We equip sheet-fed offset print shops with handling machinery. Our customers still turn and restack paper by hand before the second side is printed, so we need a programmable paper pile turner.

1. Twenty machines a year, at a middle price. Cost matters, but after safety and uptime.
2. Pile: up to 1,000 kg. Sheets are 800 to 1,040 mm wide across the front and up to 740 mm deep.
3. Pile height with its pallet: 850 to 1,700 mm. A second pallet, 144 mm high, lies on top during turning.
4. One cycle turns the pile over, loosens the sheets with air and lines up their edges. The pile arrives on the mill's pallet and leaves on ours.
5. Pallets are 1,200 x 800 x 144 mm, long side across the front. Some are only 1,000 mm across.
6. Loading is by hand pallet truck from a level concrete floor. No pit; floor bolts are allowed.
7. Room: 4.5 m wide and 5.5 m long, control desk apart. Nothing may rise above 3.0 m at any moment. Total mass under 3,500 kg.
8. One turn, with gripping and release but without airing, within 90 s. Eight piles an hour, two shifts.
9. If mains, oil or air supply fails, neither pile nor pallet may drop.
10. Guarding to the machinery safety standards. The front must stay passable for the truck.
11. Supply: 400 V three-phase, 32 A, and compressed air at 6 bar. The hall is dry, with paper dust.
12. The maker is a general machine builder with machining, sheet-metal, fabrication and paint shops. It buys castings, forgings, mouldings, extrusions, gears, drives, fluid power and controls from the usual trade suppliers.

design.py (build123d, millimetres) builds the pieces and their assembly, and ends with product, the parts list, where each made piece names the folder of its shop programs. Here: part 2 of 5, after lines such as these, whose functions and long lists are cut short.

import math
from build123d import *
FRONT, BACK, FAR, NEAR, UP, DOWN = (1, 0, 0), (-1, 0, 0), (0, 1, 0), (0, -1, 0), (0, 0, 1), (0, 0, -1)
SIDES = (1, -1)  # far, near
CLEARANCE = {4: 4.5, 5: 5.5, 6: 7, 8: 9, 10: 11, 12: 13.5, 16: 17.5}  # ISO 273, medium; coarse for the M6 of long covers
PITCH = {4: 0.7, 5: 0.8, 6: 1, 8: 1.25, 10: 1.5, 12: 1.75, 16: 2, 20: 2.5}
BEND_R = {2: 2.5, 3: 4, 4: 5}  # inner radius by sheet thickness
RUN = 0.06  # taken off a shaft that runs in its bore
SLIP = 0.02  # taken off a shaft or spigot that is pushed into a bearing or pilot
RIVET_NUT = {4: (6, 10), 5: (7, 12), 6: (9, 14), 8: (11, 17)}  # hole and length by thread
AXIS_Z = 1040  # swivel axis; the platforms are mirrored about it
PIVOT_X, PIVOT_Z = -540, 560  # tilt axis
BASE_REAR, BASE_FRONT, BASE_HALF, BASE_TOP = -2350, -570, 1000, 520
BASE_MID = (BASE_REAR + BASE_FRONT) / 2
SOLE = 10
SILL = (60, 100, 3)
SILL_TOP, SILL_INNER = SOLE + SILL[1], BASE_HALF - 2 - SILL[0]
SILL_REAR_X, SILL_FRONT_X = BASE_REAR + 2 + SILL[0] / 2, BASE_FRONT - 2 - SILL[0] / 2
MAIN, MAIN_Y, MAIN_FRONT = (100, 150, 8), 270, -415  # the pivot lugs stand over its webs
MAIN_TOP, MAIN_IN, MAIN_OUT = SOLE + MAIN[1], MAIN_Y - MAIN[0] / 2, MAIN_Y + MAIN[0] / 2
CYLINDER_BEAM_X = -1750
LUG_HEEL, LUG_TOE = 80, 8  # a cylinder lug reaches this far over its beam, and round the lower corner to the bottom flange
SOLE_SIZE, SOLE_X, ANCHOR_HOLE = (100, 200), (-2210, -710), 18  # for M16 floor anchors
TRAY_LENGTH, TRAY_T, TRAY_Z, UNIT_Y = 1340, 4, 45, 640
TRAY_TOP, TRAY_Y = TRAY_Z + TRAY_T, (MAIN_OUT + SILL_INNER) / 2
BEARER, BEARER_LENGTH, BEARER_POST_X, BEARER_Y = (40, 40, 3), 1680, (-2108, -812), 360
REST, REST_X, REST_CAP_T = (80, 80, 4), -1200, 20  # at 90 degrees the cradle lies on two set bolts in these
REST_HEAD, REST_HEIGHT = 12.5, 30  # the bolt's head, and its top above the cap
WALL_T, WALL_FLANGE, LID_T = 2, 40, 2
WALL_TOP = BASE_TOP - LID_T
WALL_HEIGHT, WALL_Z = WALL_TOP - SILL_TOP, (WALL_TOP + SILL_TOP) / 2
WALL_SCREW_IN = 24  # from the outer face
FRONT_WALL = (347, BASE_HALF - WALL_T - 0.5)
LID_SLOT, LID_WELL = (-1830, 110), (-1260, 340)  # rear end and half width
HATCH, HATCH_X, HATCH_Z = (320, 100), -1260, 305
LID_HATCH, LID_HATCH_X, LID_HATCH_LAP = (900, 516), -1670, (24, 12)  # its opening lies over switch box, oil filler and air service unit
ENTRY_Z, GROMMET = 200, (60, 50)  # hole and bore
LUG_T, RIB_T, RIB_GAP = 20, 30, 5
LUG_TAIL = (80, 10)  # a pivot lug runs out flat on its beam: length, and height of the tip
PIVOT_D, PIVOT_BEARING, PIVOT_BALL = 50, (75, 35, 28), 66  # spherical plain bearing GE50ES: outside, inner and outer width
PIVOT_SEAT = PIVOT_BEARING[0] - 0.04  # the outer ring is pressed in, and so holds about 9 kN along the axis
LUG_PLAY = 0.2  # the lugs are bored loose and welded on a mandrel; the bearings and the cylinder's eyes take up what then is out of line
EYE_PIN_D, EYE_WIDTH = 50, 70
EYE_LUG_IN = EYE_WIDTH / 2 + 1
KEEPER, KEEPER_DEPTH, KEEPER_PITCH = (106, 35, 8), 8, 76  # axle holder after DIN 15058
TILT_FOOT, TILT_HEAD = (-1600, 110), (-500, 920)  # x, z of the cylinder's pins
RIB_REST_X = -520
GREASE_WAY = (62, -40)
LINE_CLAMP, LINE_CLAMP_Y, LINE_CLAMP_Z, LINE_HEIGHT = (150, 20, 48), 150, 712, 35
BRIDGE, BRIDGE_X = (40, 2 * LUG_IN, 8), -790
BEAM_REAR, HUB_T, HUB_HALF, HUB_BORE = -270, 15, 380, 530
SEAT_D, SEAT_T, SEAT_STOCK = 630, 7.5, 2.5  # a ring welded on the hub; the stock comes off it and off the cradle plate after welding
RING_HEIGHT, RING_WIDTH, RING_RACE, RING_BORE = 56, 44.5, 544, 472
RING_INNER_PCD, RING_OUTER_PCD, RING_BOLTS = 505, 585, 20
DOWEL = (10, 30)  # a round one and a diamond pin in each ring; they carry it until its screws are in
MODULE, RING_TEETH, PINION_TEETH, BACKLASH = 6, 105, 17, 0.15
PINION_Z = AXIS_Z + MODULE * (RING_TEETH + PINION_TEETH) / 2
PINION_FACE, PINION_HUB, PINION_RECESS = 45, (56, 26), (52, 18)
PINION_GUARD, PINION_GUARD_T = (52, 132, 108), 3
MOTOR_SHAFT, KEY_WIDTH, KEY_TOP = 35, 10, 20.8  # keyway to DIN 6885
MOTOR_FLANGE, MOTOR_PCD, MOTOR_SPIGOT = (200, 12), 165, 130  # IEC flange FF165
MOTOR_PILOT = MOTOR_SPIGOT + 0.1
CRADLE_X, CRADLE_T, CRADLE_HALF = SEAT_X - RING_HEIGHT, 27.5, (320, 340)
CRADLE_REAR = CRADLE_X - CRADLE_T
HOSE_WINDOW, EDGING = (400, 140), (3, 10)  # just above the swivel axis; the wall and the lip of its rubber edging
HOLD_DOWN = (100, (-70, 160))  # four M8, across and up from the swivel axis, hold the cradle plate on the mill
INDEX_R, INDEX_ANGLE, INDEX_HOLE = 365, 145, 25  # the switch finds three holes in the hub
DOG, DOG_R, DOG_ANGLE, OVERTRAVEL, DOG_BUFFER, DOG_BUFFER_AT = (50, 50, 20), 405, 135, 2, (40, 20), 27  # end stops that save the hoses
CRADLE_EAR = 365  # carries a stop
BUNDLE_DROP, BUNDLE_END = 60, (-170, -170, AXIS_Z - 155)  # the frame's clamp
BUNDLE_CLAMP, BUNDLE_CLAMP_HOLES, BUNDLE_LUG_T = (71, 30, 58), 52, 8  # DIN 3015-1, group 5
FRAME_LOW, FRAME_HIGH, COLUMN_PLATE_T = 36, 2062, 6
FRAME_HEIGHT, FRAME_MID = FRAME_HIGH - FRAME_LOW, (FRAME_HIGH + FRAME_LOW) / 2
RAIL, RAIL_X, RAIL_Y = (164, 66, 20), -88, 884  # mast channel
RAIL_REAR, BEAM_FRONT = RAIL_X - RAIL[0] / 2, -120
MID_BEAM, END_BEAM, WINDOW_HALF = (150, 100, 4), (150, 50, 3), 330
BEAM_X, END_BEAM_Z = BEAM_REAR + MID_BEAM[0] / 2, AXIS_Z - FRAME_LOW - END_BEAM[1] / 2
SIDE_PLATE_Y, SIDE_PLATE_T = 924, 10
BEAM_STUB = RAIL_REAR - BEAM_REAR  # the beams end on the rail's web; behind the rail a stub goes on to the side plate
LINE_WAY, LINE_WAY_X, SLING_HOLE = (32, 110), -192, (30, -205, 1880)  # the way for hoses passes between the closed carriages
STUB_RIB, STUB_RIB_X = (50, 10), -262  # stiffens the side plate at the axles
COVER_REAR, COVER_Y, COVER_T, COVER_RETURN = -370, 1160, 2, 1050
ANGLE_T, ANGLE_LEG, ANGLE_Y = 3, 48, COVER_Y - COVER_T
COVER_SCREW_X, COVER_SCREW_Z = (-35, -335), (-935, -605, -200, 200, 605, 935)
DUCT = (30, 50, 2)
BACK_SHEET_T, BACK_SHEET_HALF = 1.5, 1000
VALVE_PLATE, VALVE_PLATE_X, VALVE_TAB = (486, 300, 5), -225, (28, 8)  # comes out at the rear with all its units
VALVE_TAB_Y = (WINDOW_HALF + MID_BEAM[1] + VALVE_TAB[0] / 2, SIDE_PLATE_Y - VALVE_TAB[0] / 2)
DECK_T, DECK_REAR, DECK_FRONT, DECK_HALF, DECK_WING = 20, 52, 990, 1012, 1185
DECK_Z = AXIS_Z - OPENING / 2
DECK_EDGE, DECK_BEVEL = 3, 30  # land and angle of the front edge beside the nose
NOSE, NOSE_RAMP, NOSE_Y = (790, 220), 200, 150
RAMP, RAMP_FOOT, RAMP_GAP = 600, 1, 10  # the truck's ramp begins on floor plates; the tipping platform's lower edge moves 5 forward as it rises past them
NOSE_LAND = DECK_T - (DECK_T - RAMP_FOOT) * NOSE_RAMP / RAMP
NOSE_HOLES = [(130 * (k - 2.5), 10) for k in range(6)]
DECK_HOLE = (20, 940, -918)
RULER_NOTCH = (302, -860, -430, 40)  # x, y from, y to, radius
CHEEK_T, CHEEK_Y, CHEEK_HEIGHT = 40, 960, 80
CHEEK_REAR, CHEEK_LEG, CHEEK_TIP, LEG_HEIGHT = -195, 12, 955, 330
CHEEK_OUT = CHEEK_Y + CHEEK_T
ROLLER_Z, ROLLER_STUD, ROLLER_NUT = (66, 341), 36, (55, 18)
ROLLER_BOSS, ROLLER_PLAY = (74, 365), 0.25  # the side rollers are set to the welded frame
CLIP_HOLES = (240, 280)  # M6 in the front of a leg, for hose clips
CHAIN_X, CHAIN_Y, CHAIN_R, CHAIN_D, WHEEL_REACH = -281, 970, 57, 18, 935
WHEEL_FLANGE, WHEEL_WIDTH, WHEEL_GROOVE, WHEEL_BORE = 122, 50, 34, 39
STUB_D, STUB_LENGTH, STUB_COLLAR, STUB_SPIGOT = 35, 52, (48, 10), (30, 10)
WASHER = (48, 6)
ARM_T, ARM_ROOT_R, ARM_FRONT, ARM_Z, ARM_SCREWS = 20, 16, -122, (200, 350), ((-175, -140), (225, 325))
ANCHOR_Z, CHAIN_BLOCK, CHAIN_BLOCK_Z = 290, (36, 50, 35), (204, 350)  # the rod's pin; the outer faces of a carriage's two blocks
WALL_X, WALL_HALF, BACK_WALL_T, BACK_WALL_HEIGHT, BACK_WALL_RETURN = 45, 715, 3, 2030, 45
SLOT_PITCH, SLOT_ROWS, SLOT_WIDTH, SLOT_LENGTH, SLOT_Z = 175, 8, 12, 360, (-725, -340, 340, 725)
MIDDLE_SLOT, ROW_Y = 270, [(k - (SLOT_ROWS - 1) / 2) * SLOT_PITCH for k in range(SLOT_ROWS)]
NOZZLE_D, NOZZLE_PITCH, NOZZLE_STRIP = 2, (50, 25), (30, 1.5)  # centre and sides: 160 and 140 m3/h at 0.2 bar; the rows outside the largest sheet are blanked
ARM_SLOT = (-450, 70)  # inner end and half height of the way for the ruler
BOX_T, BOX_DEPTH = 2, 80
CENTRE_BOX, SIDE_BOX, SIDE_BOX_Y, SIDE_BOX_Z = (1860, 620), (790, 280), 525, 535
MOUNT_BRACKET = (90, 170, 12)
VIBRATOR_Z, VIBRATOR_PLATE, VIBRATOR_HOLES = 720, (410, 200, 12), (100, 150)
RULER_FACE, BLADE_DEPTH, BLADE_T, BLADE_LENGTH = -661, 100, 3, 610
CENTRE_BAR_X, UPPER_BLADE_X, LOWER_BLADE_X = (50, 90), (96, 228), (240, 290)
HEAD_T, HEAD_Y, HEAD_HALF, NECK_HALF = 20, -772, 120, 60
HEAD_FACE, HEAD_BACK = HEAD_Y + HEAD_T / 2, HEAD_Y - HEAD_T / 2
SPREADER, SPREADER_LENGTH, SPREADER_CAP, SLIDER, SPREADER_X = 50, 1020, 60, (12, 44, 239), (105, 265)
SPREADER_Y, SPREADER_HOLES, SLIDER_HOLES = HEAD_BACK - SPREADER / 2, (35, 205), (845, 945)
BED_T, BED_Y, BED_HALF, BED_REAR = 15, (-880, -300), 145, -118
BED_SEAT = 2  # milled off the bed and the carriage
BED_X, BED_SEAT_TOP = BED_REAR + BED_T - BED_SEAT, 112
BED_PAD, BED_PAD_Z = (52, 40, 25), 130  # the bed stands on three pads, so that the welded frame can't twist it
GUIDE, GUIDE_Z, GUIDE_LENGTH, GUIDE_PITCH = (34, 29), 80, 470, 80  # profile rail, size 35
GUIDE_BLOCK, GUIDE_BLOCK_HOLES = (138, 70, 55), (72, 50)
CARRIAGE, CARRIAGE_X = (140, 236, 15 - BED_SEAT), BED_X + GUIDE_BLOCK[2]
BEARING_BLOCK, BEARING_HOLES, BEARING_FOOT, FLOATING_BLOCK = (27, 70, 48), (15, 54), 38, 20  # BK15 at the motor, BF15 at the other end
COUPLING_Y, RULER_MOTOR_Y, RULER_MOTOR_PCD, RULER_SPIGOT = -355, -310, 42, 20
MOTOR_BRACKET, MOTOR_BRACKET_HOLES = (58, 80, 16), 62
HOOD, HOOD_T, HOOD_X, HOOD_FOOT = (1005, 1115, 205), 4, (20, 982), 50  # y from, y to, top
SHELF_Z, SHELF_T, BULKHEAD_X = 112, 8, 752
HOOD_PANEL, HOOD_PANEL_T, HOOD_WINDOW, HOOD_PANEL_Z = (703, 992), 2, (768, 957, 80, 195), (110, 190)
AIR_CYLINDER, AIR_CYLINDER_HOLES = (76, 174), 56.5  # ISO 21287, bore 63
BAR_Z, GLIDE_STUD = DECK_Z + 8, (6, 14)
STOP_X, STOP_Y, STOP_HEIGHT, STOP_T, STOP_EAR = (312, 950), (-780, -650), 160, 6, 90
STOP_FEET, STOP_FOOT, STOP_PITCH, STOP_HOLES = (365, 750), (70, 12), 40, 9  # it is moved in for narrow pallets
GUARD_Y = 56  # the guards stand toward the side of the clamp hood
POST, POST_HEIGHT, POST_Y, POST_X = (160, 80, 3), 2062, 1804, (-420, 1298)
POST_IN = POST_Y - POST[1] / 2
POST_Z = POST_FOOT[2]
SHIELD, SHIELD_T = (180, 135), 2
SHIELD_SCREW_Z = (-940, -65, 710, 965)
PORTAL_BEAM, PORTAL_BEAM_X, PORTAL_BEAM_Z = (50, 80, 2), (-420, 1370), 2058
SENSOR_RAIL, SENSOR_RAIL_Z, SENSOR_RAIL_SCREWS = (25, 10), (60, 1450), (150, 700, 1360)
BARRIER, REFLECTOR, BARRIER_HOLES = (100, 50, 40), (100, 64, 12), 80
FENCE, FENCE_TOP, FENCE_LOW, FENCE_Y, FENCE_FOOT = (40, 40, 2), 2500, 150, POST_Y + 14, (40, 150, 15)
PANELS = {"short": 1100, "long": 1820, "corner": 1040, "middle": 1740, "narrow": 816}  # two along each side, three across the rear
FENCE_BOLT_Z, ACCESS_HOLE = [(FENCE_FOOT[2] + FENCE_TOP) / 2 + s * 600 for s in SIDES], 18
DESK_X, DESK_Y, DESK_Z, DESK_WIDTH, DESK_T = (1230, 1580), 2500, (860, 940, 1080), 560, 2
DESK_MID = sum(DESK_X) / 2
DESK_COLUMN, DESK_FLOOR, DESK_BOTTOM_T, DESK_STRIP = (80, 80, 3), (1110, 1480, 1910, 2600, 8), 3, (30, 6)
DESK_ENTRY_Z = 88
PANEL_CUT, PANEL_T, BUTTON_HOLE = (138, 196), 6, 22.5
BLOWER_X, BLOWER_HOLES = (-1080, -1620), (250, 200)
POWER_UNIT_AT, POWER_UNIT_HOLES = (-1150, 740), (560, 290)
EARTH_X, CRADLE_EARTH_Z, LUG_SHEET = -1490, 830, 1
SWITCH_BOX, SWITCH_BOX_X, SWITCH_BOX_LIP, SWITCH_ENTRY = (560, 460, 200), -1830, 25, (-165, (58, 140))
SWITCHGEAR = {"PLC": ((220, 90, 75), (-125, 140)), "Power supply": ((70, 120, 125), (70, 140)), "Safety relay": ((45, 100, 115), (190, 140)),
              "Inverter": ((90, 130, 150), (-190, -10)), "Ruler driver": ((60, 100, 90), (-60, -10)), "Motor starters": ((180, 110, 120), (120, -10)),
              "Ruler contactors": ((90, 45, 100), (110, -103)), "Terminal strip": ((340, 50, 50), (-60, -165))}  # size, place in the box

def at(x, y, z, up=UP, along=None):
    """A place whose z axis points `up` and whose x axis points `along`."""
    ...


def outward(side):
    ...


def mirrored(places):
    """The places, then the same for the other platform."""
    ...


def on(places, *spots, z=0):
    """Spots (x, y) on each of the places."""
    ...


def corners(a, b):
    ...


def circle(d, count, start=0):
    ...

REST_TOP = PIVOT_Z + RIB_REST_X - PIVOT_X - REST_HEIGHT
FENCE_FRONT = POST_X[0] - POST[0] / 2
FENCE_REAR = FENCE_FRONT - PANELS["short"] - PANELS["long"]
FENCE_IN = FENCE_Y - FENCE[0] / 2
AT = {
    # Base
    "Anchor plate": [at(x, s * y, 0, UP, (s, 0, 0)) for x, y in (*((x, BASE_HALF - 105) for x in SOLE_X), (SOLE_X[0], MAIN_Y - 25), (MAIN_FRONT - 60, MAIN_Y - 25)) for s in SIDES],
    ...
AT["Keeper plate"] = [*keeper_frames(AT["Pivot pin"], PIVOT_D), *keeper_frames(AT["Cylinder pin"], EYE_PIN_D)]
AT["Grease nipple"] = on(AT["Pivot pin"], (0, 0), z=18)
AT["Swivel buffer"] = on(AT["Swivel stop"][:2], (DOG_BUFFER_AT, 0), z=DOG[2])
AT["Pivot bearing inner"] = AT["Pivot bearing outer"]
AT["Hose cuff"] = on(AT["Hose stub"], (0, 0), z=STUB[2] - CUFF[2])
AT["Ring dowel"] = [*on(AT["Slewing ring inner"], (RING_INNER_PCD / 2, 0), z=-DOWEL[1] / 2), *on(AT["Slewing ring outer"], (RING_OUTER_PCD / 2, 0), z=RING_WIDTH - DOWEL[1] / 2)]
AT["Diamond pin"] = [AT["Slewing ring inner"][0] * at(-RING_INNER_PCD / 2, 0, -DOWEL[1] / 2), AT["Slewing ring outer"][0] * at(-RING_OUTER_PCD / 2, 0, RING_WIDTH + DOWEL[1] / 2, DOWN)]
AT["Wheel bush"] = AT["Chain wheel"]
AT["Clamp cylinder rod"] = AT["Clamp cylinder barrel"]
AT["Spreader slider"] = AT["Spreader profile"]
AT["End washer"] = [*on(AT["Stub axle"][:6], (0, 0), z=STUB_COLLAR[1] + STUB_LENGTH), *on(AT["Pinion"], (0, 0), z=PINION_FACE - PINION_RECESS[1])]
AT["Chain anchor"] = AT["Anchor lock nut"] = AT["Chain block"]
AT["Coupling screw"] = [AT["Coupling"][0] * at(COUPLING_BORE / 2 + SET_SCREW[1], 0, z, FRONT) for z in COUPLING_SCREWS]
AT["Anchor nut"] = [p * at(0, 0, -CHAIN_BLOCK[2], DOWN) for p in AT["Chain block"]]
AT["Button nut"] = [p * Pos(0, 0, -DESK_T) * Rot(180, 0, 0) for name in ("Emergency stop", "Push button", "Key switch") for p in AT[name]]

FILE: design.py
# Fence joints: the face that takes the head, looking away from the joint
FENCE_JOINTS = [*(at(FENCE_FRONT - PANELS["short"] + FENCE[2], s * FENCE_Y, z, FRONT) for s in SIDES for z in FENCE_BOLT_Z),
                *(at(FENCE_REAR + FENCE[0] / 2, y - FENCE_IN + FENCE[2], z, FAR) for y in (PANELS["corner"], PANELS["corner"] + PANELS["middle"]) for z in FENCE_BOLT_Z),
                *(at(FENCE_REAR + FENCE[0] / 2, s * (FENCE_IN + FENCE[2]), z, outward(s)) for s in SIDES for z in FENCE_BOLT_Z)]
AT["Fence nut"] = [p * Pos(0, 0, -2 * FENCE[2]) * Rot(180, 0, 0) for p in FENCE_JOINTS]

EAR = 8  # thickness of the feet of bought units
SMALL_EAR = 4
WALL_LINE = BASE_HALF - WALL_SCREW_IN
WALL_END = (BASE_FRONT - BASE_REAR) / 2 - WALL_SCREW_IN
WALL_ROW = (-800, -400, 0, 400, 800)
BOXES = {"Junction box": (220, 130, 90), "Valve terminal": (130, 110, 70), "Flow divider": (140, 80, 70), "Inclinometer": (60, 50, 30),
         "End switch": (36, 16, 48), "Ruler valve": (150, 60, 40), "Pallet feeler": (90, 50, 60), "Main switch": (150, 90, 70), **{name: size for name, (size, _) in SWITCHGEAR.items()}}


def ears(*names):
    """The two screws of each bought box."""
    return [p for name in names for p in on(AT[name], *((s * (BOXES[name][0] / 2 + 7), 0) for s in SIDES), z=SMALL_EAR)]


def barrier_screws(places):
    return on(places, *((s * BARRIER_HOLES / 2, 0) for s in SIDES), z=REFLECTOR[2])


# Screws: standard, thread, length, and the middle of the face that each head bears on. All on the cradle and on what it carries are set with thread lock
SCREWS = {
    "Wall screw": ("ISO7380", 6, 16, [at(x, y, SILL_TOP + WALL_T) for x, y in (*((BASE_MID + x, s * WALL_LINE) for s in SIDES for x in WALL_ROW), *((BASE_MID - WALL_END, y) for y in WALL_ROW),
                                                                                 *((BASE_MID + WALL_END, s * (TRAY_Y + k * 190)) for s in SIDES for k in SIDES))]),
    "Lid screw": ("ISO7380", 6, 16, [at(BASE_MID + x, s * y, BASE_TOP) for s in SIDES for x, y in (*((x, WALL_LINE) for x in WALL_ROW), *((x, BEARER_Y) for x in WALL_ROW[::2]), (-WALL_END, 60), (-WALL_END, 660), (WALL_END, sum(FRONT_WALL) / 2))]),
    "Hatch screw": ("ISO7380", 6, 16, on(AT["Service hatch"], *((s * (HATCH[0] / 2 - 12), 0) for s in SIDES), z=LID_T)),
    "Lid hatch screw": ("ISO7380", 6, 16, on(AT["Lid hatch"], *corners(LID_HATCH[0] + LID_HATCH_LAP[0], LID_HATCH[1] - 120), z=LID_T)),
    "Rest bolt": ("ISO4017", 20, 60, on(AT["Rest nut"], (0, 0), z=REST_HEIGHT - REST_HEAD)),
    "Unit screw": ("ISO4762", 8, 25, [*on(AT["Blower"], *corners(*BLOWER_HOLES), z=EAR), *on(AT["Power unit"], *corners(*POWER_UNIT_HOLES), z=EAR), *on(AT["Air service unit"], (0, 70), (0, -70), z=EAR)]),
    "Switchgear screw": ("ISO4762", 4, 16, ears(*SWITCHGEAR)),
    "Box screw": ("ISO4762", 6, 16, on(AT["Switch box"], *corners(SWITCH_BOX[0] - 44, SWITCH_BOX[1] - 44), z=BOX_T)),
    "Box earth screw": ("ISO4762", 6, 16, on(AT["Box earth lug"], (0, 0), z=LUG_SHEET)),
    "Box lid screw": ("ISO4762", 4, 12, on(AT["Switch box lid"], *corners(SWITCH_BOX[0] - 80, SWITCH_BOX[1] + SWITCH_BOX_LIP + 4), z=BOX_T)),
    "Keeper screw": ("ISO4762", 10, 20, on(AT["Keeper plate"], (2, KEEPER_PITCH / 2), (2, -KEEPER_PITCH / 2), z=KEEPER[2])),
    "Inner ring screw": ("ISO4762", 12, 60, on(AT["Slewing ring inner"], *circle(RING_INNER_PCD, RING_BOLTS, 9), z=RING_WIDTH)),
    "Outer ring screw": ("ISO4762", 12, 40, on(AT["Slewing ring outer"], *circle(RING_OUTER_PCD, RING_BOLTS, 9), z=RING_WIDTH + SEAT_T + HUB_T)),
    "Gearmotor screw": ("ISO4762", 10, 25, on(AT["Swivel gearmotor"], *circle(MOTOR_PCD, 4, 45), z=MOTOR_FLANGE[1])),
    "Bundle clamp screw": ("ISO4762", 6, 65, on(AT["Bundle clamp"], *((s * BUNDLE_CLAMP_HOLES / 2, 0) for s in SIDES), z=BUNDLE_CLAMP[2])),
    "End screw, thread lock": ("ISO4762", 10, 20, on(AT["End washer"], (0, 0), z=WASHER[1])),
    "Line clamp screw": ("ISO4762", 6, 55, on(AT["Line clamp"], *((s * (LINE_CLAMP[0] / 2 - 8), 0) for s in SIDES), z=LINE_CLAMP[2])),
    "Inclinometer screw": ("ISO4762", 5, 10, ears("Inclinometer")),
    "Arm screw": ("ISO4762", 16, 40, mirrored([at(x, s * (CHEEK_OUT + ARM_T), z, outward(s)) for s in SIDES for x in ARM_SCREWS[0] for z in ARM_SCREWS[1]])),
    "Cover screw": ("ISO7380", 6, 16, [at(x, s * COVER_Y, FRAME_MID + z, outward(s)) for s in SIDES for x in COVER_SCREW_X for z in COVER_SCREW_Z]),
    "Back sheet screw, thread lock": ("ISO7380", 6, 16, mirrored([at(BEAM_REAR - BACK_SHEET_T, s * y, AXIS_Z + z, BACK) for s in SIDES for y in (300, 450, 850) for z in (405, END_BEAM_Z)])),
    "Valve screw": ("ISO4762", 5, 10, ears("Junction box", "Valve terminal", "Flow divider")),
    "Valve plate screw": ("ISO4762", 6, 12, [at(VALVE_PLATE_X - VALVE_PLATE[2], y, AXIS_Z + s * 120, BACK) for y in VALVE_TAB_Y for s in SIDES]),
    "Earth screw": ("ISO4762", 6, 8, on(AT["Earth lug"], (0, 0), z=LUG_SHEET)),
    "Mount screw": ("ISO4762", 12, 25, [p * Rot(180, 0, 0) for p in AT["Mount bracket"]]),
    "Vibrator screw, thread lock": ("ISO4762", 10, 20, on(AT["Vibrator"], *corners(*VIBRATOR_HOLES), z=EAR + 2)),
    "Rail screw": ("ISO4762", 8, 30, on(AT["Profile rail"], *(((k - 2.5) * GUIDE_PITCH, 0) for k in range(6)), z=GUIDE[1] - 12)),
    "Bed screw": ("ISO4762", 12, 35, [p * Pos(0, 0, BED_PAD[2] + BED_T - seat) for p, seat in zip(AT["Bed pad"], (0, 0, BED_SEAT))]),
    "Bearing screw": ("ISO4762", 6, 50, [*on(AT["Bearing block"], *corners(*BEARING_HOLES), z=BEARING_FOOT), *on(AT["Floating block"], *((0, s * BEARING_HOLES[1] / 2) for s in SIDES), z=BEARING_FOOT)]),
    "Bracket screw": ("ISO4762", 6, 70, [at(BED_X + MOTOR_BRACKET[0], RULER_MOTOR_Y - MOTOR_BRACKET[2] / 2, AXIS_Z + s * MOTOR_BRACKET_HOLES / 2, FRONT) for s in SIDES]),
    "Ruler motor screw": ("ISO4762", 5, 25, on(AT["Motor bracket"], *circle(RULER_MOTOR_PCD, 4, 45), z=MOTOR_BRACKET[2])),
    "Switch screw": ("ISO4762", 5, 10, ears("End switch")),
    "Block screw": ("ISO4762", 8, 25, on(AT["Rail block"], *corners(*GUIDE_BLOCK_HOLES), z=GUIDE_BLOCK[2] + CARRIAGE[2])),
    "Nut screw": ("ISO4762", 8, 25, on(AT["Lead screw nut"], *corners(GUIDE_BLOCK_HOLES[0], 44), z=GUIDE_BLOCK[2] + CARRIAGE[2])),
    "Spreader screw": ("ISO10642", 8, 35, [p * at(0, -SPREADER / 2 - HEAD_T, z, NEAR) for p in AT["Spreader profile"] for z in SPREADER_HOLES]),
    "Centre bar screw": ("ISO4762", 6, 35, [at(sum(CENTRE_BAR_X) / 2, HEAD_BACK, AXIS_Z + s * (HEAD_HALF - 20), NEAR) for s in SIDES]),
    "Blade screw, thread lock": ("ISO7380", 8, 12, [p * at(SPREADER / 2 + SLIDER[0] + BLADE_T, 0, z, FRONT) for p in AT["Spreader profile"] for z in SLIDER_HOLES]),
    "Ruler valve screw": ("ISO4762", 5, 10, ears("Ruler valve")),
    "Pallet cylinder screw": ("ISO4762", 8, 20, [p * Rot(180, 0, 0) for p in on(AT["Hood bulkhead"], *corners(AIR_CYLINDER_HOLES, AIR_CYLINDER_HOLES))]),
    "Hood screw": ("ISO4762", 10, 20, [at(x, HOOD[1] + 30, DECK_Z + HOOD_T) for x in range(100, 901, 160)]),
    "Hood panel screw": ("ISO7380", 4, 10, on(AT["Hood panel"], *((x + SHELF_T / 2, z) for x in (BULKHEAD_X, HOOD_X[1]) for z in HOOD_PANEL_Z), z=HOOD_PANEL_T)),
    "Feeler screw": ("ISO4762", 5, 10, ears("Pallet feeler")),
    "Stop screw": ("ISO4762", 12, 25, on(AT["Stop foot"], (0, STOP_PITCH / 2), (0, -STOP_PITCH / 2), z=STOP_FOOT[1])),
    "Shield screw": ("ISO7380", 6, 16, [p for s in SIDES for z in SHIELD_SCREW_Z for p in (at(POST_X[1] + POST[0] / 2 + SHIELD_T, s * (POST_IN + 16), POST_Z + POST_HEIGHT / 2 - s * z, FRONT),
                                                                                           at(POST_X[1] - 62, s * (POST_Y + POST[1] / 2 + SHIELD_T), POST_Z + POST_HEIGHT / 2 - s * z, outward(s)))]),
    "Beam screw": ("ISO4762", 6, 16, [at(x, s * (POST_IN - PORTAL_BEAM[2]), PORTAL_BEAM_Z, outward(-s)) for s in SIDES for x in (PORTAL_BEAM_X[0] + 20, PORTAL_BEAM_X[0] + 60, PORTAL_BEAM_X[1] - 60, PORTAL_BEAM_X[1] - 20)]),
    "Sensor rail screw": ("ISO7380", 6, 25, on(AT["Sensor rail"], *((z, 0) for z in SENSOR_RAIL_SCREWS), z=SENSOR_RAIL[1])),
    "Barrier screw": ("ISO4762", 5, 20, barrier_screws(AT["Barrier head"][:4])),
    "Post barrier screw": ("ISO4762", 5, 25, barrier_screws(AT["Barrier head"][4:] + AT["Reflector"])),
    "Fence bolt": ("ISO4762", 6, 12, FENCE_JOINTS),
    "Fence screw": ("ISO4762", 6, 16, [at(FENCE_FRONT - FENCE[2], s * FENCE_Y, z, BACK) for s in SIDES for z in FENCE_BOLT_Z]),
    "Main switch screw": ("ISO4762", 5, 16, ears("Main switch")),
    "Desk screw": ("ISO7380", 6, 10, [p * Pos(0, 0, -DESK_BOTTOM_T) * Rot(180, 0, 0) for p in on(AT["Desk strip"], (120, 0), (-120, 0))]),
    "Panel screw": ("ISO4762", 4, 16, on(AT["Touch panel"], *corners(PANEL_CUT[0] + 16, PANEL_CUT[1] + 16), z=PANEL_T)),
}
AT.update({name: places for name, (*_, places) in SCREWS.items()})
GUARDS = [name for name in AT if any(word in name.lower() for word in ("front post", "rear post", "post ", "portal", "sensor rail", "barrier", "reflector", "shield", "beam screw", "beam grommet", "fence", "mesh", "plug", "main switch"))]
AT.update({name: [Pos(0, GUARD_Y, 0) * p for p in AT[name]] for name in GUARDS})
AT["Post grommet"].append(at(DESK_MID - DESK_COLUMN[0] / 2 + DESK_COLUMN[2], DESK_Y, DESK_ENTRY_Z, BACK))

# Sheet and thin tube get blind rivet nuts. For each kind of screw: what it clamps, and the pieces that hold its nuts
POSTS = ("Far rear post", "Near rear post", "Far front post", "Near front post")
RIVETED = {"Wall screw": (WALL_T, "Side sill", "Rear sill", "Front sill"), "Lid screw": (LID_T, "Side wall", "Rear wall", "Front wall", "Lid bearer"), "Hatch screw": (LID_T, "Side wall"),
           "Unit screw": (EAR, "Blower tray", "Power tray"), "Box lid screw": (BOX_T, "Switch box"), "Cover screw": (COVER_T, "Front angle", "Rear angle"),
           "Back sheet screw, thread lock": (BACK_SHEET_T, "Mid beam", "End beam"), "Glide": (0, "Clamp bar"), "Shield screw": (SHIELD_T, *POSTS), "Beam screw": (PORTAL_BEAM[2], *POSTS),
           "Sensor rail screw": (SENSOR_RAIL[1], *POSTS), "Post barrier screw": (REFLECTOR[2], *POSTS), "Fence screw": (FENCE[2], *POSTS), "Main switch screw": (SMALL_EAR, *POSTS),
           "Panel screw": (PANEL_T, "Desk top"), "Lid hatch screw": (LID_T, "Housing lid"), "Switchgear screw": (SMALL_EAR, "Switch box"), "Box screw": (BOX_T, "Power tray"),
           "Box earth screw": (LUG_SHEET, "Switch box", "Switch box lid"), "Centre bar screw": (HEAD_T, "Centre bar")}
NUTS_OF = {}  # the copies that belong to each kind of screw
for screws, (grip, *_) in RIVETED.items():
    nut = f"Rivet nut M{SCREWS[screws][1] if screws in SCREWS else GLIDE_STUD[0]}"
    AT[nut] = AT.get(nut, []) + on(AT[screws], (0, 0), z=-grip)
    NUTS_OF[screws] = (nut, *range(len(AT[nut]) - len(AT[screws]) + 1, len(AT[nut]) + 1))


# ---------------------------------------------------------------- sketches and features that many pieces share

ON_END = (Align.CENTER, Align.CENTER, Align.MIN)
HANGING = (Align.CENTER, Align.CENTER, Align.MAX)


def outline(*points):
    """A face through the corners (x, y), or (x, y, radius) where a corner is rounded."""
    spots, ends, edges = [Vector(p[0], p[1]) for p in points], [], []
    for k, (here, point) in enumerate(zip(spots, points)):
        back, ahead = (spots[k - 1] - here).normalized(), (spots[(k + 1) % len(spots)] - here).normalized()
        r, half = point[2] if len(point) > 2 else 0, math.radians(back.get_angle(ahead)) / 2
        ends.append((here + back * (r / math.tan(half)), here + (back + ahead).normalized() * (r / math.sin(half) - r) if r else None, here + ahead * (r / math.tan(half))))
    for k, (first, crown, last) in enumerate(ends):
        if (first - ends[k - 1][2]).length > 1e-6:
            edges.append(Edge.make_line(ends[k - 1][2], first))
        if crown:
            edges.append(Edge.make_three_point_arc(first, crown, last))
    face = Face(Wire(edges))
    return face if face.normal_at().Z > 0 else -face


def oblong(x0, x1, y0, y1, r=0):
    return outline((x0, y0, r), (x1, y0, r), (x1, y1, r), (x0, y1, r))


def panel(a, b, r=0):
    return oblong(-a / 2, a / 2, -b / 2, b / 2, r)


def hollow_section(w, h, wall):
    return Face(panel(w, h, 2 * wall).outer_wire(), [panel(w - 2 * wall, h - 2 * wall, wall).outer_wire()])


def folded(t, *path):
    """The section of a folded sheet, across x: `path` (y, z) follows one face, and the metal lies to its left."""
    spots = [Vector(*p) for p in path]
    left = [Vector(0, 0, 1).cross((b - a).normalized()) for a, b in zip(spots, spots[1:])]
    one, other = [], []
    for here, a, b in zip(spots, [left[0], *left], [*left, left[-1]]):
        turn, inner = a.cross(b).Z, here + (a + b) * (t / (1 + a.dot(b)))
        one.append((here.X, here.Y, 0 if abs(turn) < 1e-6 else BEND_R[t] + t * (turn > 0)))
        other.append((inner.X, inner.Y, 0 if abs(turn) < 1e-6 else BEND_R[t] + t * (turn < 0)))
    return Plane.YZ * outline(*one, *other[::-1])


def channel(t, width, leg):
    return folded(t, (-width / 2, leg), (-width / 2, 0), (width / 2, 0), (width / 2, leg))


def spun(*profile):
    """The section (radius, z) of a round piece."""
    return Plane.XZ * outline(*profile)


def gear(teeth, backlash=0.0):
    """An involute spur wheel of 20 degrees, with a tooth on its x axis."""
    pitch_r, angle = MODULE * teeth / 2, math.radians(20)
    base, tip, root = pitch_r * math.cos(angle), pitch_r + MODULE, pitch_r - 1.25 * MODULE
    involute = lambda r: math.tan(math.acos(base / r)) - math.acos(base / r)
    half = lambda r: (math.pi * MODULE / 2 - backlash) / (2 * pitch_r) + involute(pitch_r) - involute(max(r, base))
    spot = lambda r, a: Vector(r * math.cos(a), r * math.sin(a))
    foot, edges = max(base, root), []
    fillet = MODULE / 2 if foot > root else 0  # the hob rounds the roots of a small wheel
    swing = math.asin(fillet / (root + fillet))
    radii = [foot + (tip - foot) * (k / 5) ** 1.5 for k in range(6)]
    for k in range(teeth):
        a, b = 2 * math.pi * k / teeth, 2 * math.pi * (k + 1) / teeth
        edges += [Edge.make_spline([spot(r, a + s * half(r)) for r in radii]) for s in SIDES]
        for s in SIDES if fillet else ():
            flank, floor = spot((root + fillet) * math.cos(swing), a + s * half(foot)), spot(root, a + s * (half(foot) + swing))
            centre = floor * (1 + fillet / root)
            edges += [Edge.make_line(spot(foot, a + s * half(foot)), flank), Edge.make_three_point_arc(flank, centre + (flank + floor - centre * 2).normalized() * fillet, floor)]
        edges += [Edge.make_three_point_arc(spot(tip, a - half(tip)), spot(tip, a), spot(tip, a + half(tip))),
                  Edge.make_three_point_arc(spot(root, a + half(foot) + swing), spot(root, (a + b) / 2), spot(root, b - half(foot) - swing))]
    face = Face(Wire(edges))
    return face if face.normal_at().Z > 0 else -face


def block(x0, x1, y0, y1, z0, z1, r=0, mode=Mode.ADD):
    extrude(Pos(0, 0, z0) * oblong(x0, x1, y0, y1, r), z1 - z0, mode=mode)


def rod(d, start, way, length, mode=Mode.ADD):
    with Locations(at(*start, way)):
        Cylinder(d / 2, length, align=ON_END, mode=mode)


def bores(d, *spots):
    """Holes right through, along z."""
    with Locations(*spots):
        Cylinder(d / 2, 400, mode=Mode.SUBTRACT)


def pin_holes(d, *spots):
    """Reamed holes with a lead-in on the underside."""
    bores(d, *spots)
    with Locations(*spots):
        Cone(d / 2 + 0.5, d / 2, 0.5, align=ON_END, mode=Mode.SUBTRACT)


def pin_bore(d, t, *spots):
    """Bored seats of pins and bearings, with a lead-in on top."""
    bores(d, *spots or [(0, 0)])
    with Locations(*((x, y, t) for x, y in spots or [(0, 0)])):
        Cone(d / 2, d / 2 + 0.3, 0.3, align=HANGING, mode=Mode.SUBTRACT)


def windows(face, *spots):
    extrude([Pos(x, y, -200) * face for x, y in spots or [(0, 0)]], 400, mode=Mode.SUBTRACT)


def seen_from(piece, others):
    """Where the copies of `others` lie, in the coordinates of each copy of `piece`."""
    found = {}
    for p in (here.inverse() * there for here in AT[piece] for there in AT[others]):
        found.setdefault(tuple(round(v, 2) for v in (*p.position, *p.z_axis.direction)), p)
    return list(found.values())


def holes(piece, others, d, depth, start=0):
    """A hole on the axis of each copy of `others` that meets the piece."""
    room = BuildPart._get_context().part.bounding_box().add((0, 0, 0), tol=1)
    meets = lambda p: any(all(lo <= v <= hi for lo, v, hi in zip(room.min, (p * Pos(0, 0, start - depth * k / 20)).position, room.max)) for k in range(21))
    with Locations(*(p * Pos(0, 0, start) for p in seen_from(piece, others) if meets(p))):
        Cylinder(d / 2, depth, align=HANGING, mode=Mode.SUBTRACT)


def clear(piece, *screws):
    for name in screws:
        holes(piece, name, CLEARANCE[SCREWS[name][1]], SCREWS[name][2] + 5)


def tap(piece, *screws, past=15):
    """Tapped holes, or the holes of the screws' rivet nuts."""
    for name in screws:
        _, d, length, _ = SCREWS[name]
        holes(piece, name, RIVET_NUT[d][0] if name in RIVETED else d, length + past)


def blind_tap(d, start, way, depth):
    """A blind thread, and the drilled hole under it."""
    rod(d, start, way, depth, Mode.SUBTRACT)
    rod(round(d - PITCH[d], 1), start, way, depth + 1.6 * PITCH[d], Mode.SUBTRACT)


def tube(section, length, piece=None, *screws):
    """A length of hollow section along z, with its holes for the screws."""
    with BuildPart() as part:
        extrude(hollow_section(*section), length)
        tap(piece, *screws, past=5)
    return part.part


def plate(face, t, piece=None, cleared=(), tapped=()):
    """A flat piece with its screw holes."""
    with BuildPart() as part:
        extrude(face, t)
        clear(piece, *cleared)
        tap(piece, *tapped)
    return part.part


# ---------------------------------------------------------------- base frame

def make_anchor_plate():
    with BuildPart() as part:
        extrude(panel(*SOLE_SIZE, 8), SOLE)
        bores(ANCHOR_HOLE, (0, 32 - SOLE_SIZE[1] / 2))
    return part.part

def make_main_beam():
    return tube(MAIN, MAIN_FRONT - SILL_REAR_X - SILL[0] / 2, "Main beam", "Earth screw")


def make_cylinder_beam():
    return tube(MAIN, 2 * MAIN_IN)


def make_side_sill():
    return tube(SILL, BASE_FRONT - BASE_REAR - 4, "Side sill", "Wall screw")


def make_rear_sill():
    return tube(SILL, 2 * SILL_INNER, "Rear sill", "Wall screw")


def make_front_sill():
    return tube(SILL, SILL_INNER - MAIN_OUT, "Front sill", "Wall screw")


def make_front_tie():
    return tube(SILL, 2 * MAIN_IN)


def make_blower_tray():
    return plate(panel(TRAY_LENGTH, SILL_INNER - MAIN_OUT), TRAY_T, "Blower tray", tapped=["Unit screw"])


def make_power_tray():
    with BuildPart() as part:
        add(plate(panel(TRAY_LENGTH, SILL_INNER - MAIN_OUT), TRAY_T, "Power tray", tapped=["Unit screw", "Box screw"]))
        for screws in ("Switchgear screw", "Box earth screw"):  # room for the rivet nuts of the switch box
            holes("Power tray", screws, 16, 20)
    return part.part


def make_pivot_lug():
    foot, tip = MAIN_TOP - PIVOT_Z, -480
    with BuildPart() as part:
        extrude(outline((tip, foot), (105, foot), (70, 70, 65), (-45, 70, 65), (tip + LUG_TAIL[0], foot + 40, 100), (tip, foot + LUG_TAIL[1])), LUG_T)
        windows(outline((-340, foot + 60, 20), (10, foot + 60, 20), (-15, -65, 30)))
        pin_bore(PIVOT_D + LUG_PLAY, LUG_T)
        tap("Pivot lug", "Keeper screw")
    return part.part


def make_cylinder_lug():
    face, low, top = CYLINDER_BEAM_X + MAIN[0] / 2 - TILT_FOOT[0], SOLE - TILT_FOOT[1], MAIN_TOP - TILT_FOOT[1]
    with BuildPart() as part:
        extrude(outline((face - LUG_TOE, low), (55, -65, 50), (55, 50, 50), (face, top + 60, 60), (face - LUG_HEEL, top + 25), (face - LUG_HEEL, 0), (face - LUG_TOE, 0)), LUG_T)
        windows(panel(*MAIN[:2], 2 * MAIN[2]), (face - MAIN[0] / 2, (low + top) / 2))
        pin_bore(EYE_PIN_D + LUG_PLAY, LUG_T)
        tap("Cylinder lug", "Keeper screw")
    return part.part


def make_rest_post():
    return tube(REST, REST_TOP - REST_CAP_T - MAIN_TOP)


def make_rest_cap():
    with BuildPart() as part:
        extrude(panel(REST[0] + 14, REST[1] + 14, 8), REST_CAP_T)
        tap("Rest cap", "Rest bolt")
    return part.part


def make_clamp_bridge():
    return plate(panel(*BRIDGE[:2], 4), BRIDGE[2], "Clamp bridge", tapped=["Line clamp screw"])


def make_bearer_post():
    return tube(BEARER, WALL_TOP - BEARER[1] - TRAY_TOP)


def make_lid_bearer():
    return tube(BEARER, BEARER_LENGTH, "Lid bearer", "Lid screw")


# ---------------------------------------------------------------- housing

def housing_wall(piece, length, mitred):
    """A wall with a flange above and below; where it meets a side wall, the flanges stop short."""
    extrude(channel(WALL_T, WALL_HEIGHT, WALL_FLANGE), length / 2, both=True)
    if mitred:
        windows(panel(2 * WALL_FLANGE, 18), *corners(length, WALL_HEIGHT))
    clear(piece, "Wall screw")
    tap(piece, "Lid screw")


def make_side_wall():
    with BuildPart() as part:
        housing_wall("Side wall", BASE_FRONT - BASE_REAR, False)
        windows(panel(HATCH[0] - 50, HATCH[1] - 24, 8), (BASE_MID - HATCH_X, HATCH_Z - WALL_Z))
        tap("Side wall", "Hatch screw")
    return part.part


def make_rear_wall():
    with BuildPart() as part:
        housing_wall("Rear wall", 2 * FRONT_WALL[1], True)
        windows(panel(10, 220, 5), *((s * (440 + 30 * k), 0) for s in SIDES for k in range(14)))  # air for blowers and pump
    return part.part


def make_front_wall():
    with BuildPart() as part:
        housing_wall("Front wall", FRONT_WALL[1] - FRONT_WALL[0], True)
        bores(GROMMET[0], (0, ENTRY_Z - WALL_Z))
    return part.part


def make_housing_lid():
    half, slot, well = (BASE_FRONT - BASE_REAR) / 2, LID_SLOT[0] - BASE_MID, LID_WELL[0] - BASE_MID
    face = outline((-half, 1), (slot, 1), (slot, LID_SLOT[1], 5), (well, LID_SLOT[1], 5), (well, LID_WELL[1], 5), (half, LID_WELL[1]), (half, BASE_HALF, 3), (-half, BASE_HALF, 3))
    with BuildPart() as part:
        add(plate(face, LID_T, "Housing lid", cleared=["Lid screw"], tapped=["Lid hatch screw"]))
        windows(panel(*LID_HATCH, 10), (LID_HATCH_X - BASE_MID, UNIT_Y))
    return part.part


def make_lid_hatch():
    return plate(panel(*(size + 2 * lap for size, lap in zip(LID_HATCH, LID_HATCH_LAP)), 8), LID_T, "Lid hatch", cleared=["Lid hatch screw"])


def make_service_hatch():
    return plate(panel(*HATCH, 4), LID_T, "Service hatch", cleared=["Hatch screw"])


def make_switch_box():
    length, width, height = SWITCH_BOX
    with BuildPart() as part:
        lip = width / 2 + SWITCH_BOX_LIP
        extrude(folded(BOX_T, (-lip, height - BOX_T), (-width / 2, height - BOX_T), (-width / 2, 0), (width / 2, 0), (width / 2, height - BOX_T), (lip, height - BOX_T)), length / 2, both=True)
        clear("Switch box", "Box screw")
        tap("Switch box", "Box lid screw", "Switchgear screw", "Box earth screw")
    return part.part


def make_switch_box_end():
    return plate(oblong(-SWITCH_BOX[1] / 2, SWITCH_BOX[1] / 2, 0, SWITCH_BOX[2], 2), BOX_T)


def make_switch_box_entry():
    with BuildPart() as part:
        add(make_switch_box_end())
        bores(GROMMET[0], *((SWITCH_ENTRY[0], z) for z in SWITCH_ENTRY[1]))
    return part.part


def make_switch_box_lid():
    return plate(panel(SWITCH_BOX[0] + 2 * BOX_T, SWITCH_BOX[1] + 2 * SWITCH_BOX_LIP, 4), BOX_T, "Switch box lid", cleared=["Box lid screw"], tapped=["Box earth screw"])


# ---------------------------------------------------------------- tilt joint, cradle and swivel drive

PIN_HEAD = 18
KEEPER_SLOT = KEEPER[2] + 0.4
PIVOT_SPAN, EYE_SPAN = RIB_T + 2 * (RIB_GAP + LUG_T), 2 * (EYE_LUG_IN + LUG_T)


def pin_profile(d, span):
    r = (d - SLIP) / 2
    return [(r - 1, PIN_HEAD), (r, PIN_HEAD - 1), (r, -span), (r - 1, -span - 3)]


def keeper_pin(d, span):
    profile = pin_profile(d, span)
    revolve(spun((0, profile[0][1]), *profile, (0, profile[-1][1])), Axis.Z)
    extrude(Plane.XZ * oblong(d / 2 - KEEPER_DEPTH - 0.6, d, -0.2, KEEPER_SLOT - 0.2, 0.5), d, both=True, mode=Mode.SUBTRACT)


def make_pivot_pin():
    with BuildPart() as part:
        keeper_pin(PIVOT_D, PIVOT_SPAN)
        revolve(spun((0, PIN_HEAD), (3.5, PIN_HEAD), (3.5, PIN_HEAD - GREASE_WAY[0] + 2.1), (0, PIN_HEAD - GREASE_WAY[0])), Axis.Z, mode=Mode.SUBTRACT)
        rod(8, (0, 0, PIN_HEAD), DOWN, 10, Mode.SUBTRACT)  # M8 x 1 for the nipple
        rod(4, (0, 0, GREASE_WAY[1]), FAR, PIVOT_D, Mode.SUBTRACT)
    return part.part


def make_cylinder_pin():
    with BuildPart() as part:
        keeper_pin(EYE_PIN_D, EYE_SPAN)
    return part.part


def make_keeper_plate():
    return plate(panel(KEEPER[1], KEEPER[0], 4), KEEPER[2], "Keeper plate", cleared=["Keeper screw"])


CRADLE_DOWELS, HUB_DOWELS = circle(RING_INNER_PCD, 2, 90), circle(RING_OUTER_PCD, 2)


def make_cradle_plate():
    (a, b), motor = CRADLE_HALF, PINION_Z - AXIS_Z
    with BuildPart() as part:
        extrude(outline((-a, -b, 30), (a, -b, 30), (CRADLE_EAR, 50 - b, 30), (CRADLE_EAR, 150 - b, 30), (a, 200 - b, 30), (a, b - 30, 30), (150, b + 10, 60), (115, motor + 115, 60),
                        (-115, motor + 115, 50), (-145, CRADLE_EAR, 50), (-a, CRADLE_EAR, 30)), CRADLE_T)
        windows(panel(*HOSE_WINDOW, HOSE_WINDOW[1] / 2), (0, HOSE_WINDOW[1] / 2))
        pin_holes(MOTOR_PILOT, (0, motor))  # the motor's pilot; the jig for the ring's dowels stands in it, which fixes the gears' distance
        pin_bore(DOWEL[0], CRADLE_T, *CRADLE_DOWELS)
        bores(8, *((s * HOLD_DOWN[0], z) for s in SIDES for z in HOLD_DOWN[1]))
        tap("Cradle plate", "Inner ring screw", "Gearmotor screw", "Line clamp screw", "Earth screw", past=25)
        holes("Cradle plate", "Index switch", 18, 40, 30)  # M18 x 1
    return part.part


def make_cradle_rib():
    face, rest = CRADLE_REAR - PIVOT_X, RIB_REST_X - PIVOT_X
    low, high = AXIS_Z - CRADLE_HALF[1] + 15 - PIVOT_Z, AXIS_Z + CRADLE_HALF[1] - 60 - PIVOT_Z
    with BuildPart() as part:
        extrude(outline((face, low), (face, high), (rest + 60, high), (rest, high - 50), (rest, high - 170), (-70, 120, 200), (-70, -70, 68), (50, -70, 68)), RIB_T)
        pin_bore(PIVOT_SEAT, RIB_T)
        tap("Cradle rib", "Inclinometer screw", past=25)
    return part.part


def make_rod_lug():
    face = CRADLE_REAR - TILT_HEAD[0]
    with BuildPart() as part:
        extrude(outline((face, -150), (face, 95), (-55, 55, 50), (-55, -55, 50)), LUG_T)
        pin_bore(EYE_PIN_D + LUG_PLAY, LUG_T)
        tap("Rod lug", "Keeper screw")
    return part.part


def make_pinion():
    with BuildPart() as part:
        extrude(gear(PINION_TEETH, BACKLASH), PINION_FACE)
        rod(PINION_HUB[0], (0, 0, 0), DOWN, PINION_HUB[1])
        bores(MOTOR_SHAFT, (0, 0))
        windows(oblong(0, KEY_TOP, -KEY_WIDTH / 2, KEY_WIDTH / 2))
        rod(PINION_RECESS[0], (0, 0, PINION_FACE), DOWN, PINION_RECESS[1], Mode.SUBTRACT)
    return part.part


def make_pinion_guard():
    with BuildPart() as part:
        extrude(channel(PINION_GUARD_T, *PINION_GUARD[1:]), PINION_GUARD[0] / 2, both=True)
    return part.part


def make_swivel_stop():
    with BuildPart() as part:  # welded on after the ring's seats are machined, like the pinion guard
        extrude(outline((0, -DOG[1] / 2), (DOG[0], -DOG[1] / 2, 4), (DOG[0], DOG[1] / 2, 4), (0, DOG[1] / 2)), DOG[2])
        bores(10, (DOG_BUFFER_AT, 0))  # M10 for the buffer
    return part.part


def make_bundle_lug():
    """It is welded on beside the window after the ring's seat is machined."""
    face = outline((0, 60), (30, 60, 5), (59, 28, 10), (85, 54, 10), (39, 100, 10), (0, 100))
    return plate(face, BUNDLE_LUG_T, "Bundle lug", tapped=["Bundle clamp screw"])


def make_end_washer():
    with BuildPart() as part:
        Cylinder(WASHER[0] / 2, WASHER[1], align=ON_END)
        bores(CLEARANCE[10], (0, 0))
    return part.part


# ---------------------------------------------------------------- turning frame

def make_hub_plate():
    with BuildPart() as part:
        extrude(panel(2 * HUB_HALF, 2 * HUB_HALF, 40), HUB_T)
        bores(HUB_BORE, (0, 0))
        bores(INDEX_HOLE, *circle(2 * INDEX_R, 4, -INDEX_ANGLE)[:3])
        pin_bore(DOWEL[0], HUB_T, *HUB_DOWELS)
        clear("Hub plate", "Outer ring screw")
    return part.part


def make_hub_seat():
    with BuildPart() as part:
        Cylinder(SEAT_D / 2, SEAT_T, align=ON_END)
        bores(HUB_BORE + 16, (0, 0))  # room for the inner weld
        pin_bore(DOWEL[0], SEAT_T, *HUB_DOWELS)
        clear("Hub seat", "Outer ring screw")
    return part.part


def make_mid_beam():
    return tube(MID_BEAM, 2 * RAIL_Y, "Mid beam", "Back sheet screw, thread lock")


def make_end_beam():
    return tube(END_BEAM, 2 * RAIL_Y, "End beam", "Back sheet screw, thread lock")


def make_mid_beam_stub():
    return tube((BEAM_STUB, *MID_BEAM[1:]), SIDE_PLATE_Y - RAIL_Y)


def make_end_beam_stub():
    return tube((BEAM_STUB, *END_BEAM[1:]), SIDE_PLATE_Y - RAIL_Y)


def make_bundle_stay():
    """Its leg stands between two of the ring's screws."""
    half, top = BUNDLE_CLAMP[1] / 2, BUNDLE_END[2] - AXIS_Z + WINDOW_HALF
    face = outline((-half, 0), (half, 0), (half, top - 25, 20), (45, top + 5, 8), (28, top + 35, 8), (-45, top - 7, 8), (-half, top - 45, 20))
    return plate(face, BUNDLE_LUG_T, "Bundle stay", tapped=["Bundle clamp screw"])


def make_frame_upright():
    return tube(MID_BEAM, 2 * WINDOW_HALF)


def make_side_plate():
    with BuildPart() as part:
        extrude(oblong(COVER_REAR + ANGLE_T - CHAIN_X, RAIL_REAR - CHAIN_X, -FRAME_HEIGHT / 2, FRAME_HEIGHT / 2), SIDE_PLATE_T)
        holes("Side plate", "Stub axle", STUB_SPIGOT[0] + 0.3, 15)
        windows(panel(*LINE_WAY, 10), (LINE_WAY_X - CHAIN_X, AXIS_Z - FRAME_MID))
        bores(SLING_HOLE[0], (SLING_HOLE[1] - CHAIN_X, SLING_HOLE[2] - FRAME_MID))  # for the crane's shackle
    return part.part


def make_stub_rib():
    return plate(oblong(-STUB_RIB[0] / 2, STUB_RIB[0] / 2, 0, END_BEAM_Z - END_BEAM[1] / 2 - WINDOW_HALF - MID_BEAM[1]), STUB_RIB[1])


def make_guide_rail():
    (w, h, wall) = RAIL
    with BuildPart() as part:
        extrude(oblong(-w / 2, w / 2, 0, h), FRAME_HEIGHT)
        extrude(oblong(wall - w / 2, w / 2 - wall, wall, h), FRAME_HEIGHT, mode=Mode.SUBTRACT)
    return part.part


def make_column_plate():
    inner, step = SIDE_PLATE_Y - ANGLE_Y, COVER_RETURN - ANGLE_Y
    return plate(outline((COVER_REAR, inner), (CHEEK_REAR - 8, inner), (CHEEK_REAR - 8, step, 10), (0, step), (0, 0, 6), (COVER_REAR, 0, 6)), COLUMN_PLATE_T)


def make_front_angle():
    reach = ANGLE_Y - COVER_RETURN
    with BuildPart() as part:
        extrude(folded(ANGLE_T, (-reach, 0), (0, 0), (0, ANGLE_LEG)), FRAME_HEIGHT / 2, both=True)
        windows(outline((-260, -reach - 10), (260, -reach - 10), (200, -48, 20), (-200, -48, 20)))  # way for the loops to the lower platform
        tap("Front angle", "Cover screw")
    return part.part


def make_rear_angle():
    with BuildPart() as part:
        extrude(folded(ANGLE_T, (SIDE_PLATE_Y - ANGLE_Y, 0), (0, 0), (0, ANGLE_LEG)), FRAME_HEIGHT / 2, both=True)
        tap("Rear angle", "Cover screw")
    return part.part


def make_cable_duct():
    return tube(DUCT, 2 * COVER_Y)


def make_side_cover():
    return plate(panel(-COVER_REAR, FRAME_HEIGHT + 2 * COLUMN_PLATE_T, 3), COVER_T, "Side cover", cleared=["Cover screw"])


def make_outer_back_sheet():
    return plate(panel(530, 2 * BACK_SHEET_HALF, 4), BACK_SHEET_T, "Outer back sheet", cleared=["Back sheet screw, thread lock"])


def make_inner_back_sheet():
    return plate(oblong(-HUB_HALF - 3, HUB_HALF + 3, 0, BACK_SHEET_HALF - HUB_HALF - 5, 4), BACK_SHEET_T, "Inner back sheet", cleared=["Back sheet screw, thread lock"])


def make_mount_bracket():
    w, h, t = MOUNT_BRACKET
    return plate(oblong(-w / 2, w / 2, w / 2 - h, w / 2, 8), t, "Mount bracket", cleared=["Mount screw"])


def make_valve_plate():
    return plate(panel(*VALVE_PLATE[:2], 4), VALVE_PLATE[2], "Valve plate", cleared=["Valve plate screw"], tapped=["Valve screw"])


def make_valve_tab():
    return plate(panel(VALVE_TAB[0], VALVE_PLATE[1]), VALVE_TAB[1], "Valve tab", tapped=["Valve plate screw", "Earth screw"])


# ---------------------------------------------------------------- platforms, chains and wheels

BEVEL_RUN = (DECK_T - DECK_EDGE) / math.tan(math.radians(DECK_BEVEL))


def deck(hand, wing):
    """A platform's plate with the notches for ruler and nose; hand -1 is the upper one."""
    x, y0, y1, r = RULER_NOTCH
    corners_ = [(DECK_FRONT, -DECK_HALF), (DECK_FRONT, wing), (CHEEK_LEG, wing, 8), (CHEEK_LEG, CHEEK_Y - 12), (DECK_REAR, CHEEK_Y - 50), (DECK_REAR, y1, 8), (x, y1, r), (x, y0, r),
                (DECK_REAR, y0, 8), (DECK_REAR, 50 - CHEEK_Y), (CHEEK_LEG, 12 - CHEEK_Y), (CHEEK_LEG, -DECK_HALF, 8)]
    extrude(outline(*((p[0], hand * p[1], *p[2:]) for p in corners_)), DECK_T)
    windows(panel(2 * NOSE[1], 2 * NOSE[0]), (DECK_FRONT, NOSE_Y))
    extrude(spun((DECK_FRONT, DECK_EDGE), (DECK_FRONT, DECK_T), (DECK_FRONT - BEVEL_RUN, DECK_T)), 2 * DECK_HALF, both=True, mode=Mode.SUBTRACT)


def make_lower_platform():
    with BuildPart() as part:
        deck(1, DECK_WING)
        bores(DECK_HOLE[0], DECK_HOLE[1:])
        tap("Lower platform", "Hood screw")
        bores(12, *((x, sum(STOP_Y) / 2 + (k - 0.5) * STOP_PITCH) for x in STOP_FEET for k in range(STOP_HOLES)))  # M12 for the stop
    return part.part


def make_upper_platform():
    with BuildPart() as part:
        deck(-1, DECK_HALF)
    return part.part


def make_deck_nose():
    with BuildPart() as part:  # welded in right through, and ground flush
        extrude(Plane.YZ * outline((0, 0), (NOSE[1], 0), (NOSE[1], NOSE_LAND), (NOSE[1] - NOSE_RAMP, DECK_T), (0, DECK_T)), NOSE[0] / 2, both=True)
        bores(CLEARANCE[8], *NOSE_HOLES)
    return part.part


def make_floor_ramp():
    run, rise = RAMP - NOSE_RAMP - RAMP_GAP, (DECK_T - RAMP_FOOT) / RAMP
    with BuildPart() as part:
        extrude(Plane.YZ * outline((0, 0), (run, 0), (run, RAMP_FOOT), (0, RAMP_FOOT + run * rise)), NOSE[0] / 2 - 1, both=True)
        for y in (40, 190):  # for countersunk M6 floor anchors
            bores(CLEARANCE[6], (-330, y), (330, y))
            with Locations(*((x, y, RAMP_FOOT + (run - y) * rise + 0.5) for x in (-330, 330))):
                Cone(CLEARANCE[6] / 2, CLEARANCE[6] / 2 + 4, 4, align=HANGING, mode=Mode.SUBTRACT)
    return part.part


def make_cheek():
    front, rear = (RAIL_X + s * ROLLER_BOSS[0] / 2 for s in SIDES)
    with BuildPart() as part:
        extrude(outline((CHEEK_REAR, 0), (CHEEK_TIP, 0), (CHEEK_TIP, 25), (CHEEK_TIP - 80, CHEEK_HEIGHT), (72, CHEEK_HEIGHT, 110), (CHEEK_LEG, 260, 200), (CHEEK_LEG, LEG_HEIGHT),
                        (front, LEG_HEIGHT, 8), (front, ROLLER_BOSS[1], 25), (rear, ROLLER_BOSS[1], 25), (rear, LEG_HEIGHT, 8), (CHEEK_REAR, LEG_HEIGHT)), CHEEK_T)
        bores(ROLLER_STUD, *((RAIL_X, z - DECK_Z) for z in ROLLER_Z))
        tap("Cheek", "Arm screw", past=25)
        for height in CLIP_HOLES:
            blind_tap(6, (CHEEK_LEG + 12, height, CHEEK_T / 2), BACK, 22)
    return part.part


def arm_outline(chain):
    """An arm whose two blocks stand at `chain`; the notch between them lets a spanner at the anchors' nuts."""
    front, (low, high) = ARM_FRONT - CHAIN_X, (z - ANCHOR_Z for z in ARM_Z)
    rear, root = (chain + s * (CHAIN_BLOCK[0] / 2 + 6) for s in (-1, 1))
    under, over = (z + s * (CHAIN_BLOCK[2] + 5) - ANCHOR_Z for z, s in zip(CHAIN_BLOCK_Z, SIDES))
    return outline((front, low, 8), (front, high, 8), (rear, high, 4), (rear, over, 4), (root, over, ARM_ROOT_R), (root, under, ARM_ROOT_R), (rear, under, 4), (rear, low, 4))


def make_lift_arm():
    with BuildPart() as part:
        extrude(arm_outline(-CHAIN_R), ARM_T)
        bores(STUB_SPIGOT[0] + 0.3, (0, 0))
        clear("Lift arm", "Arm screw")
    return part.part


def make_chain_arm():
    return plate(arm_outline(CHAIN_R), ARM_T, "Chain arm", cleared=["Arm screw"])


def make_chain_block():
    (w, depth, h), face = CHAIN_BLOCK, CHEEK_OUT - CHAIN_Y
    with BuildPart() as part:
        block(-w / 2, w / 2, face - depth, face, -h, 0)
        bores(CLEARANCE[16], (0, 0))
    return part.part


STUB_END = STUB_COLLAR[1] + STUB_LENGTH
STUB_PROFILE = [((STUB_D - RUN) / 2 - 1, STUB_END), ((STUB_D - RUN) / 2, STUB_END - 1), ((STUB_D - RUN) / 2, STUB_COLLAR[1]), (STUB_COLLAR[0] / 2, STUB_COLLAR[1]),
                (STUB_COLLAR[0] / 2, 0), (STUB_SPIGOT[0] / 2, 0), (STUB_SPIGOT[0] / 2, 1 - STUB_SPIGOT[1]), (STUB_SPIGOT[0] / 2 - 1, -STUB_SPIGOT[1])]
STUB_THREAD = (24, 29)


def make_stub_axle():
    with BuildPart() as part:
        revolve(spun((0, STUB_END), *STUB_PROFILE, (0, -STUB_SPIGOT[1])), Axis.Z)
        rod(10, (0, 0, STUB_END), DOWN, STUB_THREAD[0], Mode.SUBTRACT)
        rod(8.5, (0, 0, STUB_END), DOWN, STUB_THREAD[1], Mode.SUBTRACT)
    return part.part


WHEEL_TREAD = 2 * CHAIN_R - CHAIN_D


def make_chain_wheel():
    r, tread, side = WHEEL_FLANGE / 2, WHEEL_TREAD / 2, (WHEEL_WIDTH - WHEEL_GROOVE) / 2
    with BuildPart() as part:
        revolve(spun((WHEEL_BORE / 2, 0.5), (WHEEL_BORE / 2 + 0.5, 0), (r - 1, 0), (r, 1), (r, side), (tread, side), (tread, WHEEL_WIDTH - side), (r, WHEEL_WIDTH - side), (r, WHEEL_WIDTH - 1),
                     (r - 1, WHEEL_WIDTH), (WHEEL_BORE / 2 + 0.5, WHEEL_WIDTH), (WHEEL_BORE / 2, WHEEL_WIDTH - 0.5)), Axis.Z)
    return part.part


# ---------------------------------------------------------------- back wall and air boxes

def make_back_wall():
    with BuildPart() as part:
        extrude(channel(BACK_WALL_T, 2 * WALL_HALF, BACK_WALL_RETURN), BACK_WALL_HEIGHT / 2, both=True)
        windows(panel(SLOT_LENGTH, SLOT_WIDTH, SLOT_WIDTH / 2), *((z, y) for y in ROW_Y for z in SLOT_Z))
        windows(panel(MIDDLE_SLOT, SLOT_WIDTH, SLOT_WIDTH / 2), *((0, y) for y in ROW_Y if abs(y) < CENTRE_BOX[1] / 2))
        windows(oblong(-ARM_SLOT[1], ARM_SLOT[1], -WALL_HALF - 30, ARM_SLOT[0], 10))
    return part.part


def nozzle_strip(length, pitch=None, *slots):
    """A row of nozzles behind each slot (middle, length)."""
    with BuildPart() as part:
        extrude(panel(length - 10, NOZZLE_STRIP[0], 3), NOZZLE_STRIP[1])
        for middle, count in ((z, round(size / pitch)) for z, size in slots):
            bores(NOZZLE_D, *((middle + (k - (count - 1) / 2) * pitch, 0) for k in range(count)))
    return part.part


def make_long_nozzle_strip():
    return nozzle_strip(CENTRE_BOX[0], NOZZLE_PITCH[0], (0, MIDDLE_SLOT), *((z, SLOT_LENGTH) for z in SLOT_Z))


def make_short_nozzle_strip():
    return nozzle_strip(SIDE_BOX[0], NOZZLE_PITCH[1], *((z - SIDE_BOX_Z, SLOT_LENGTH) for z in SLOT_Z if z > 0))
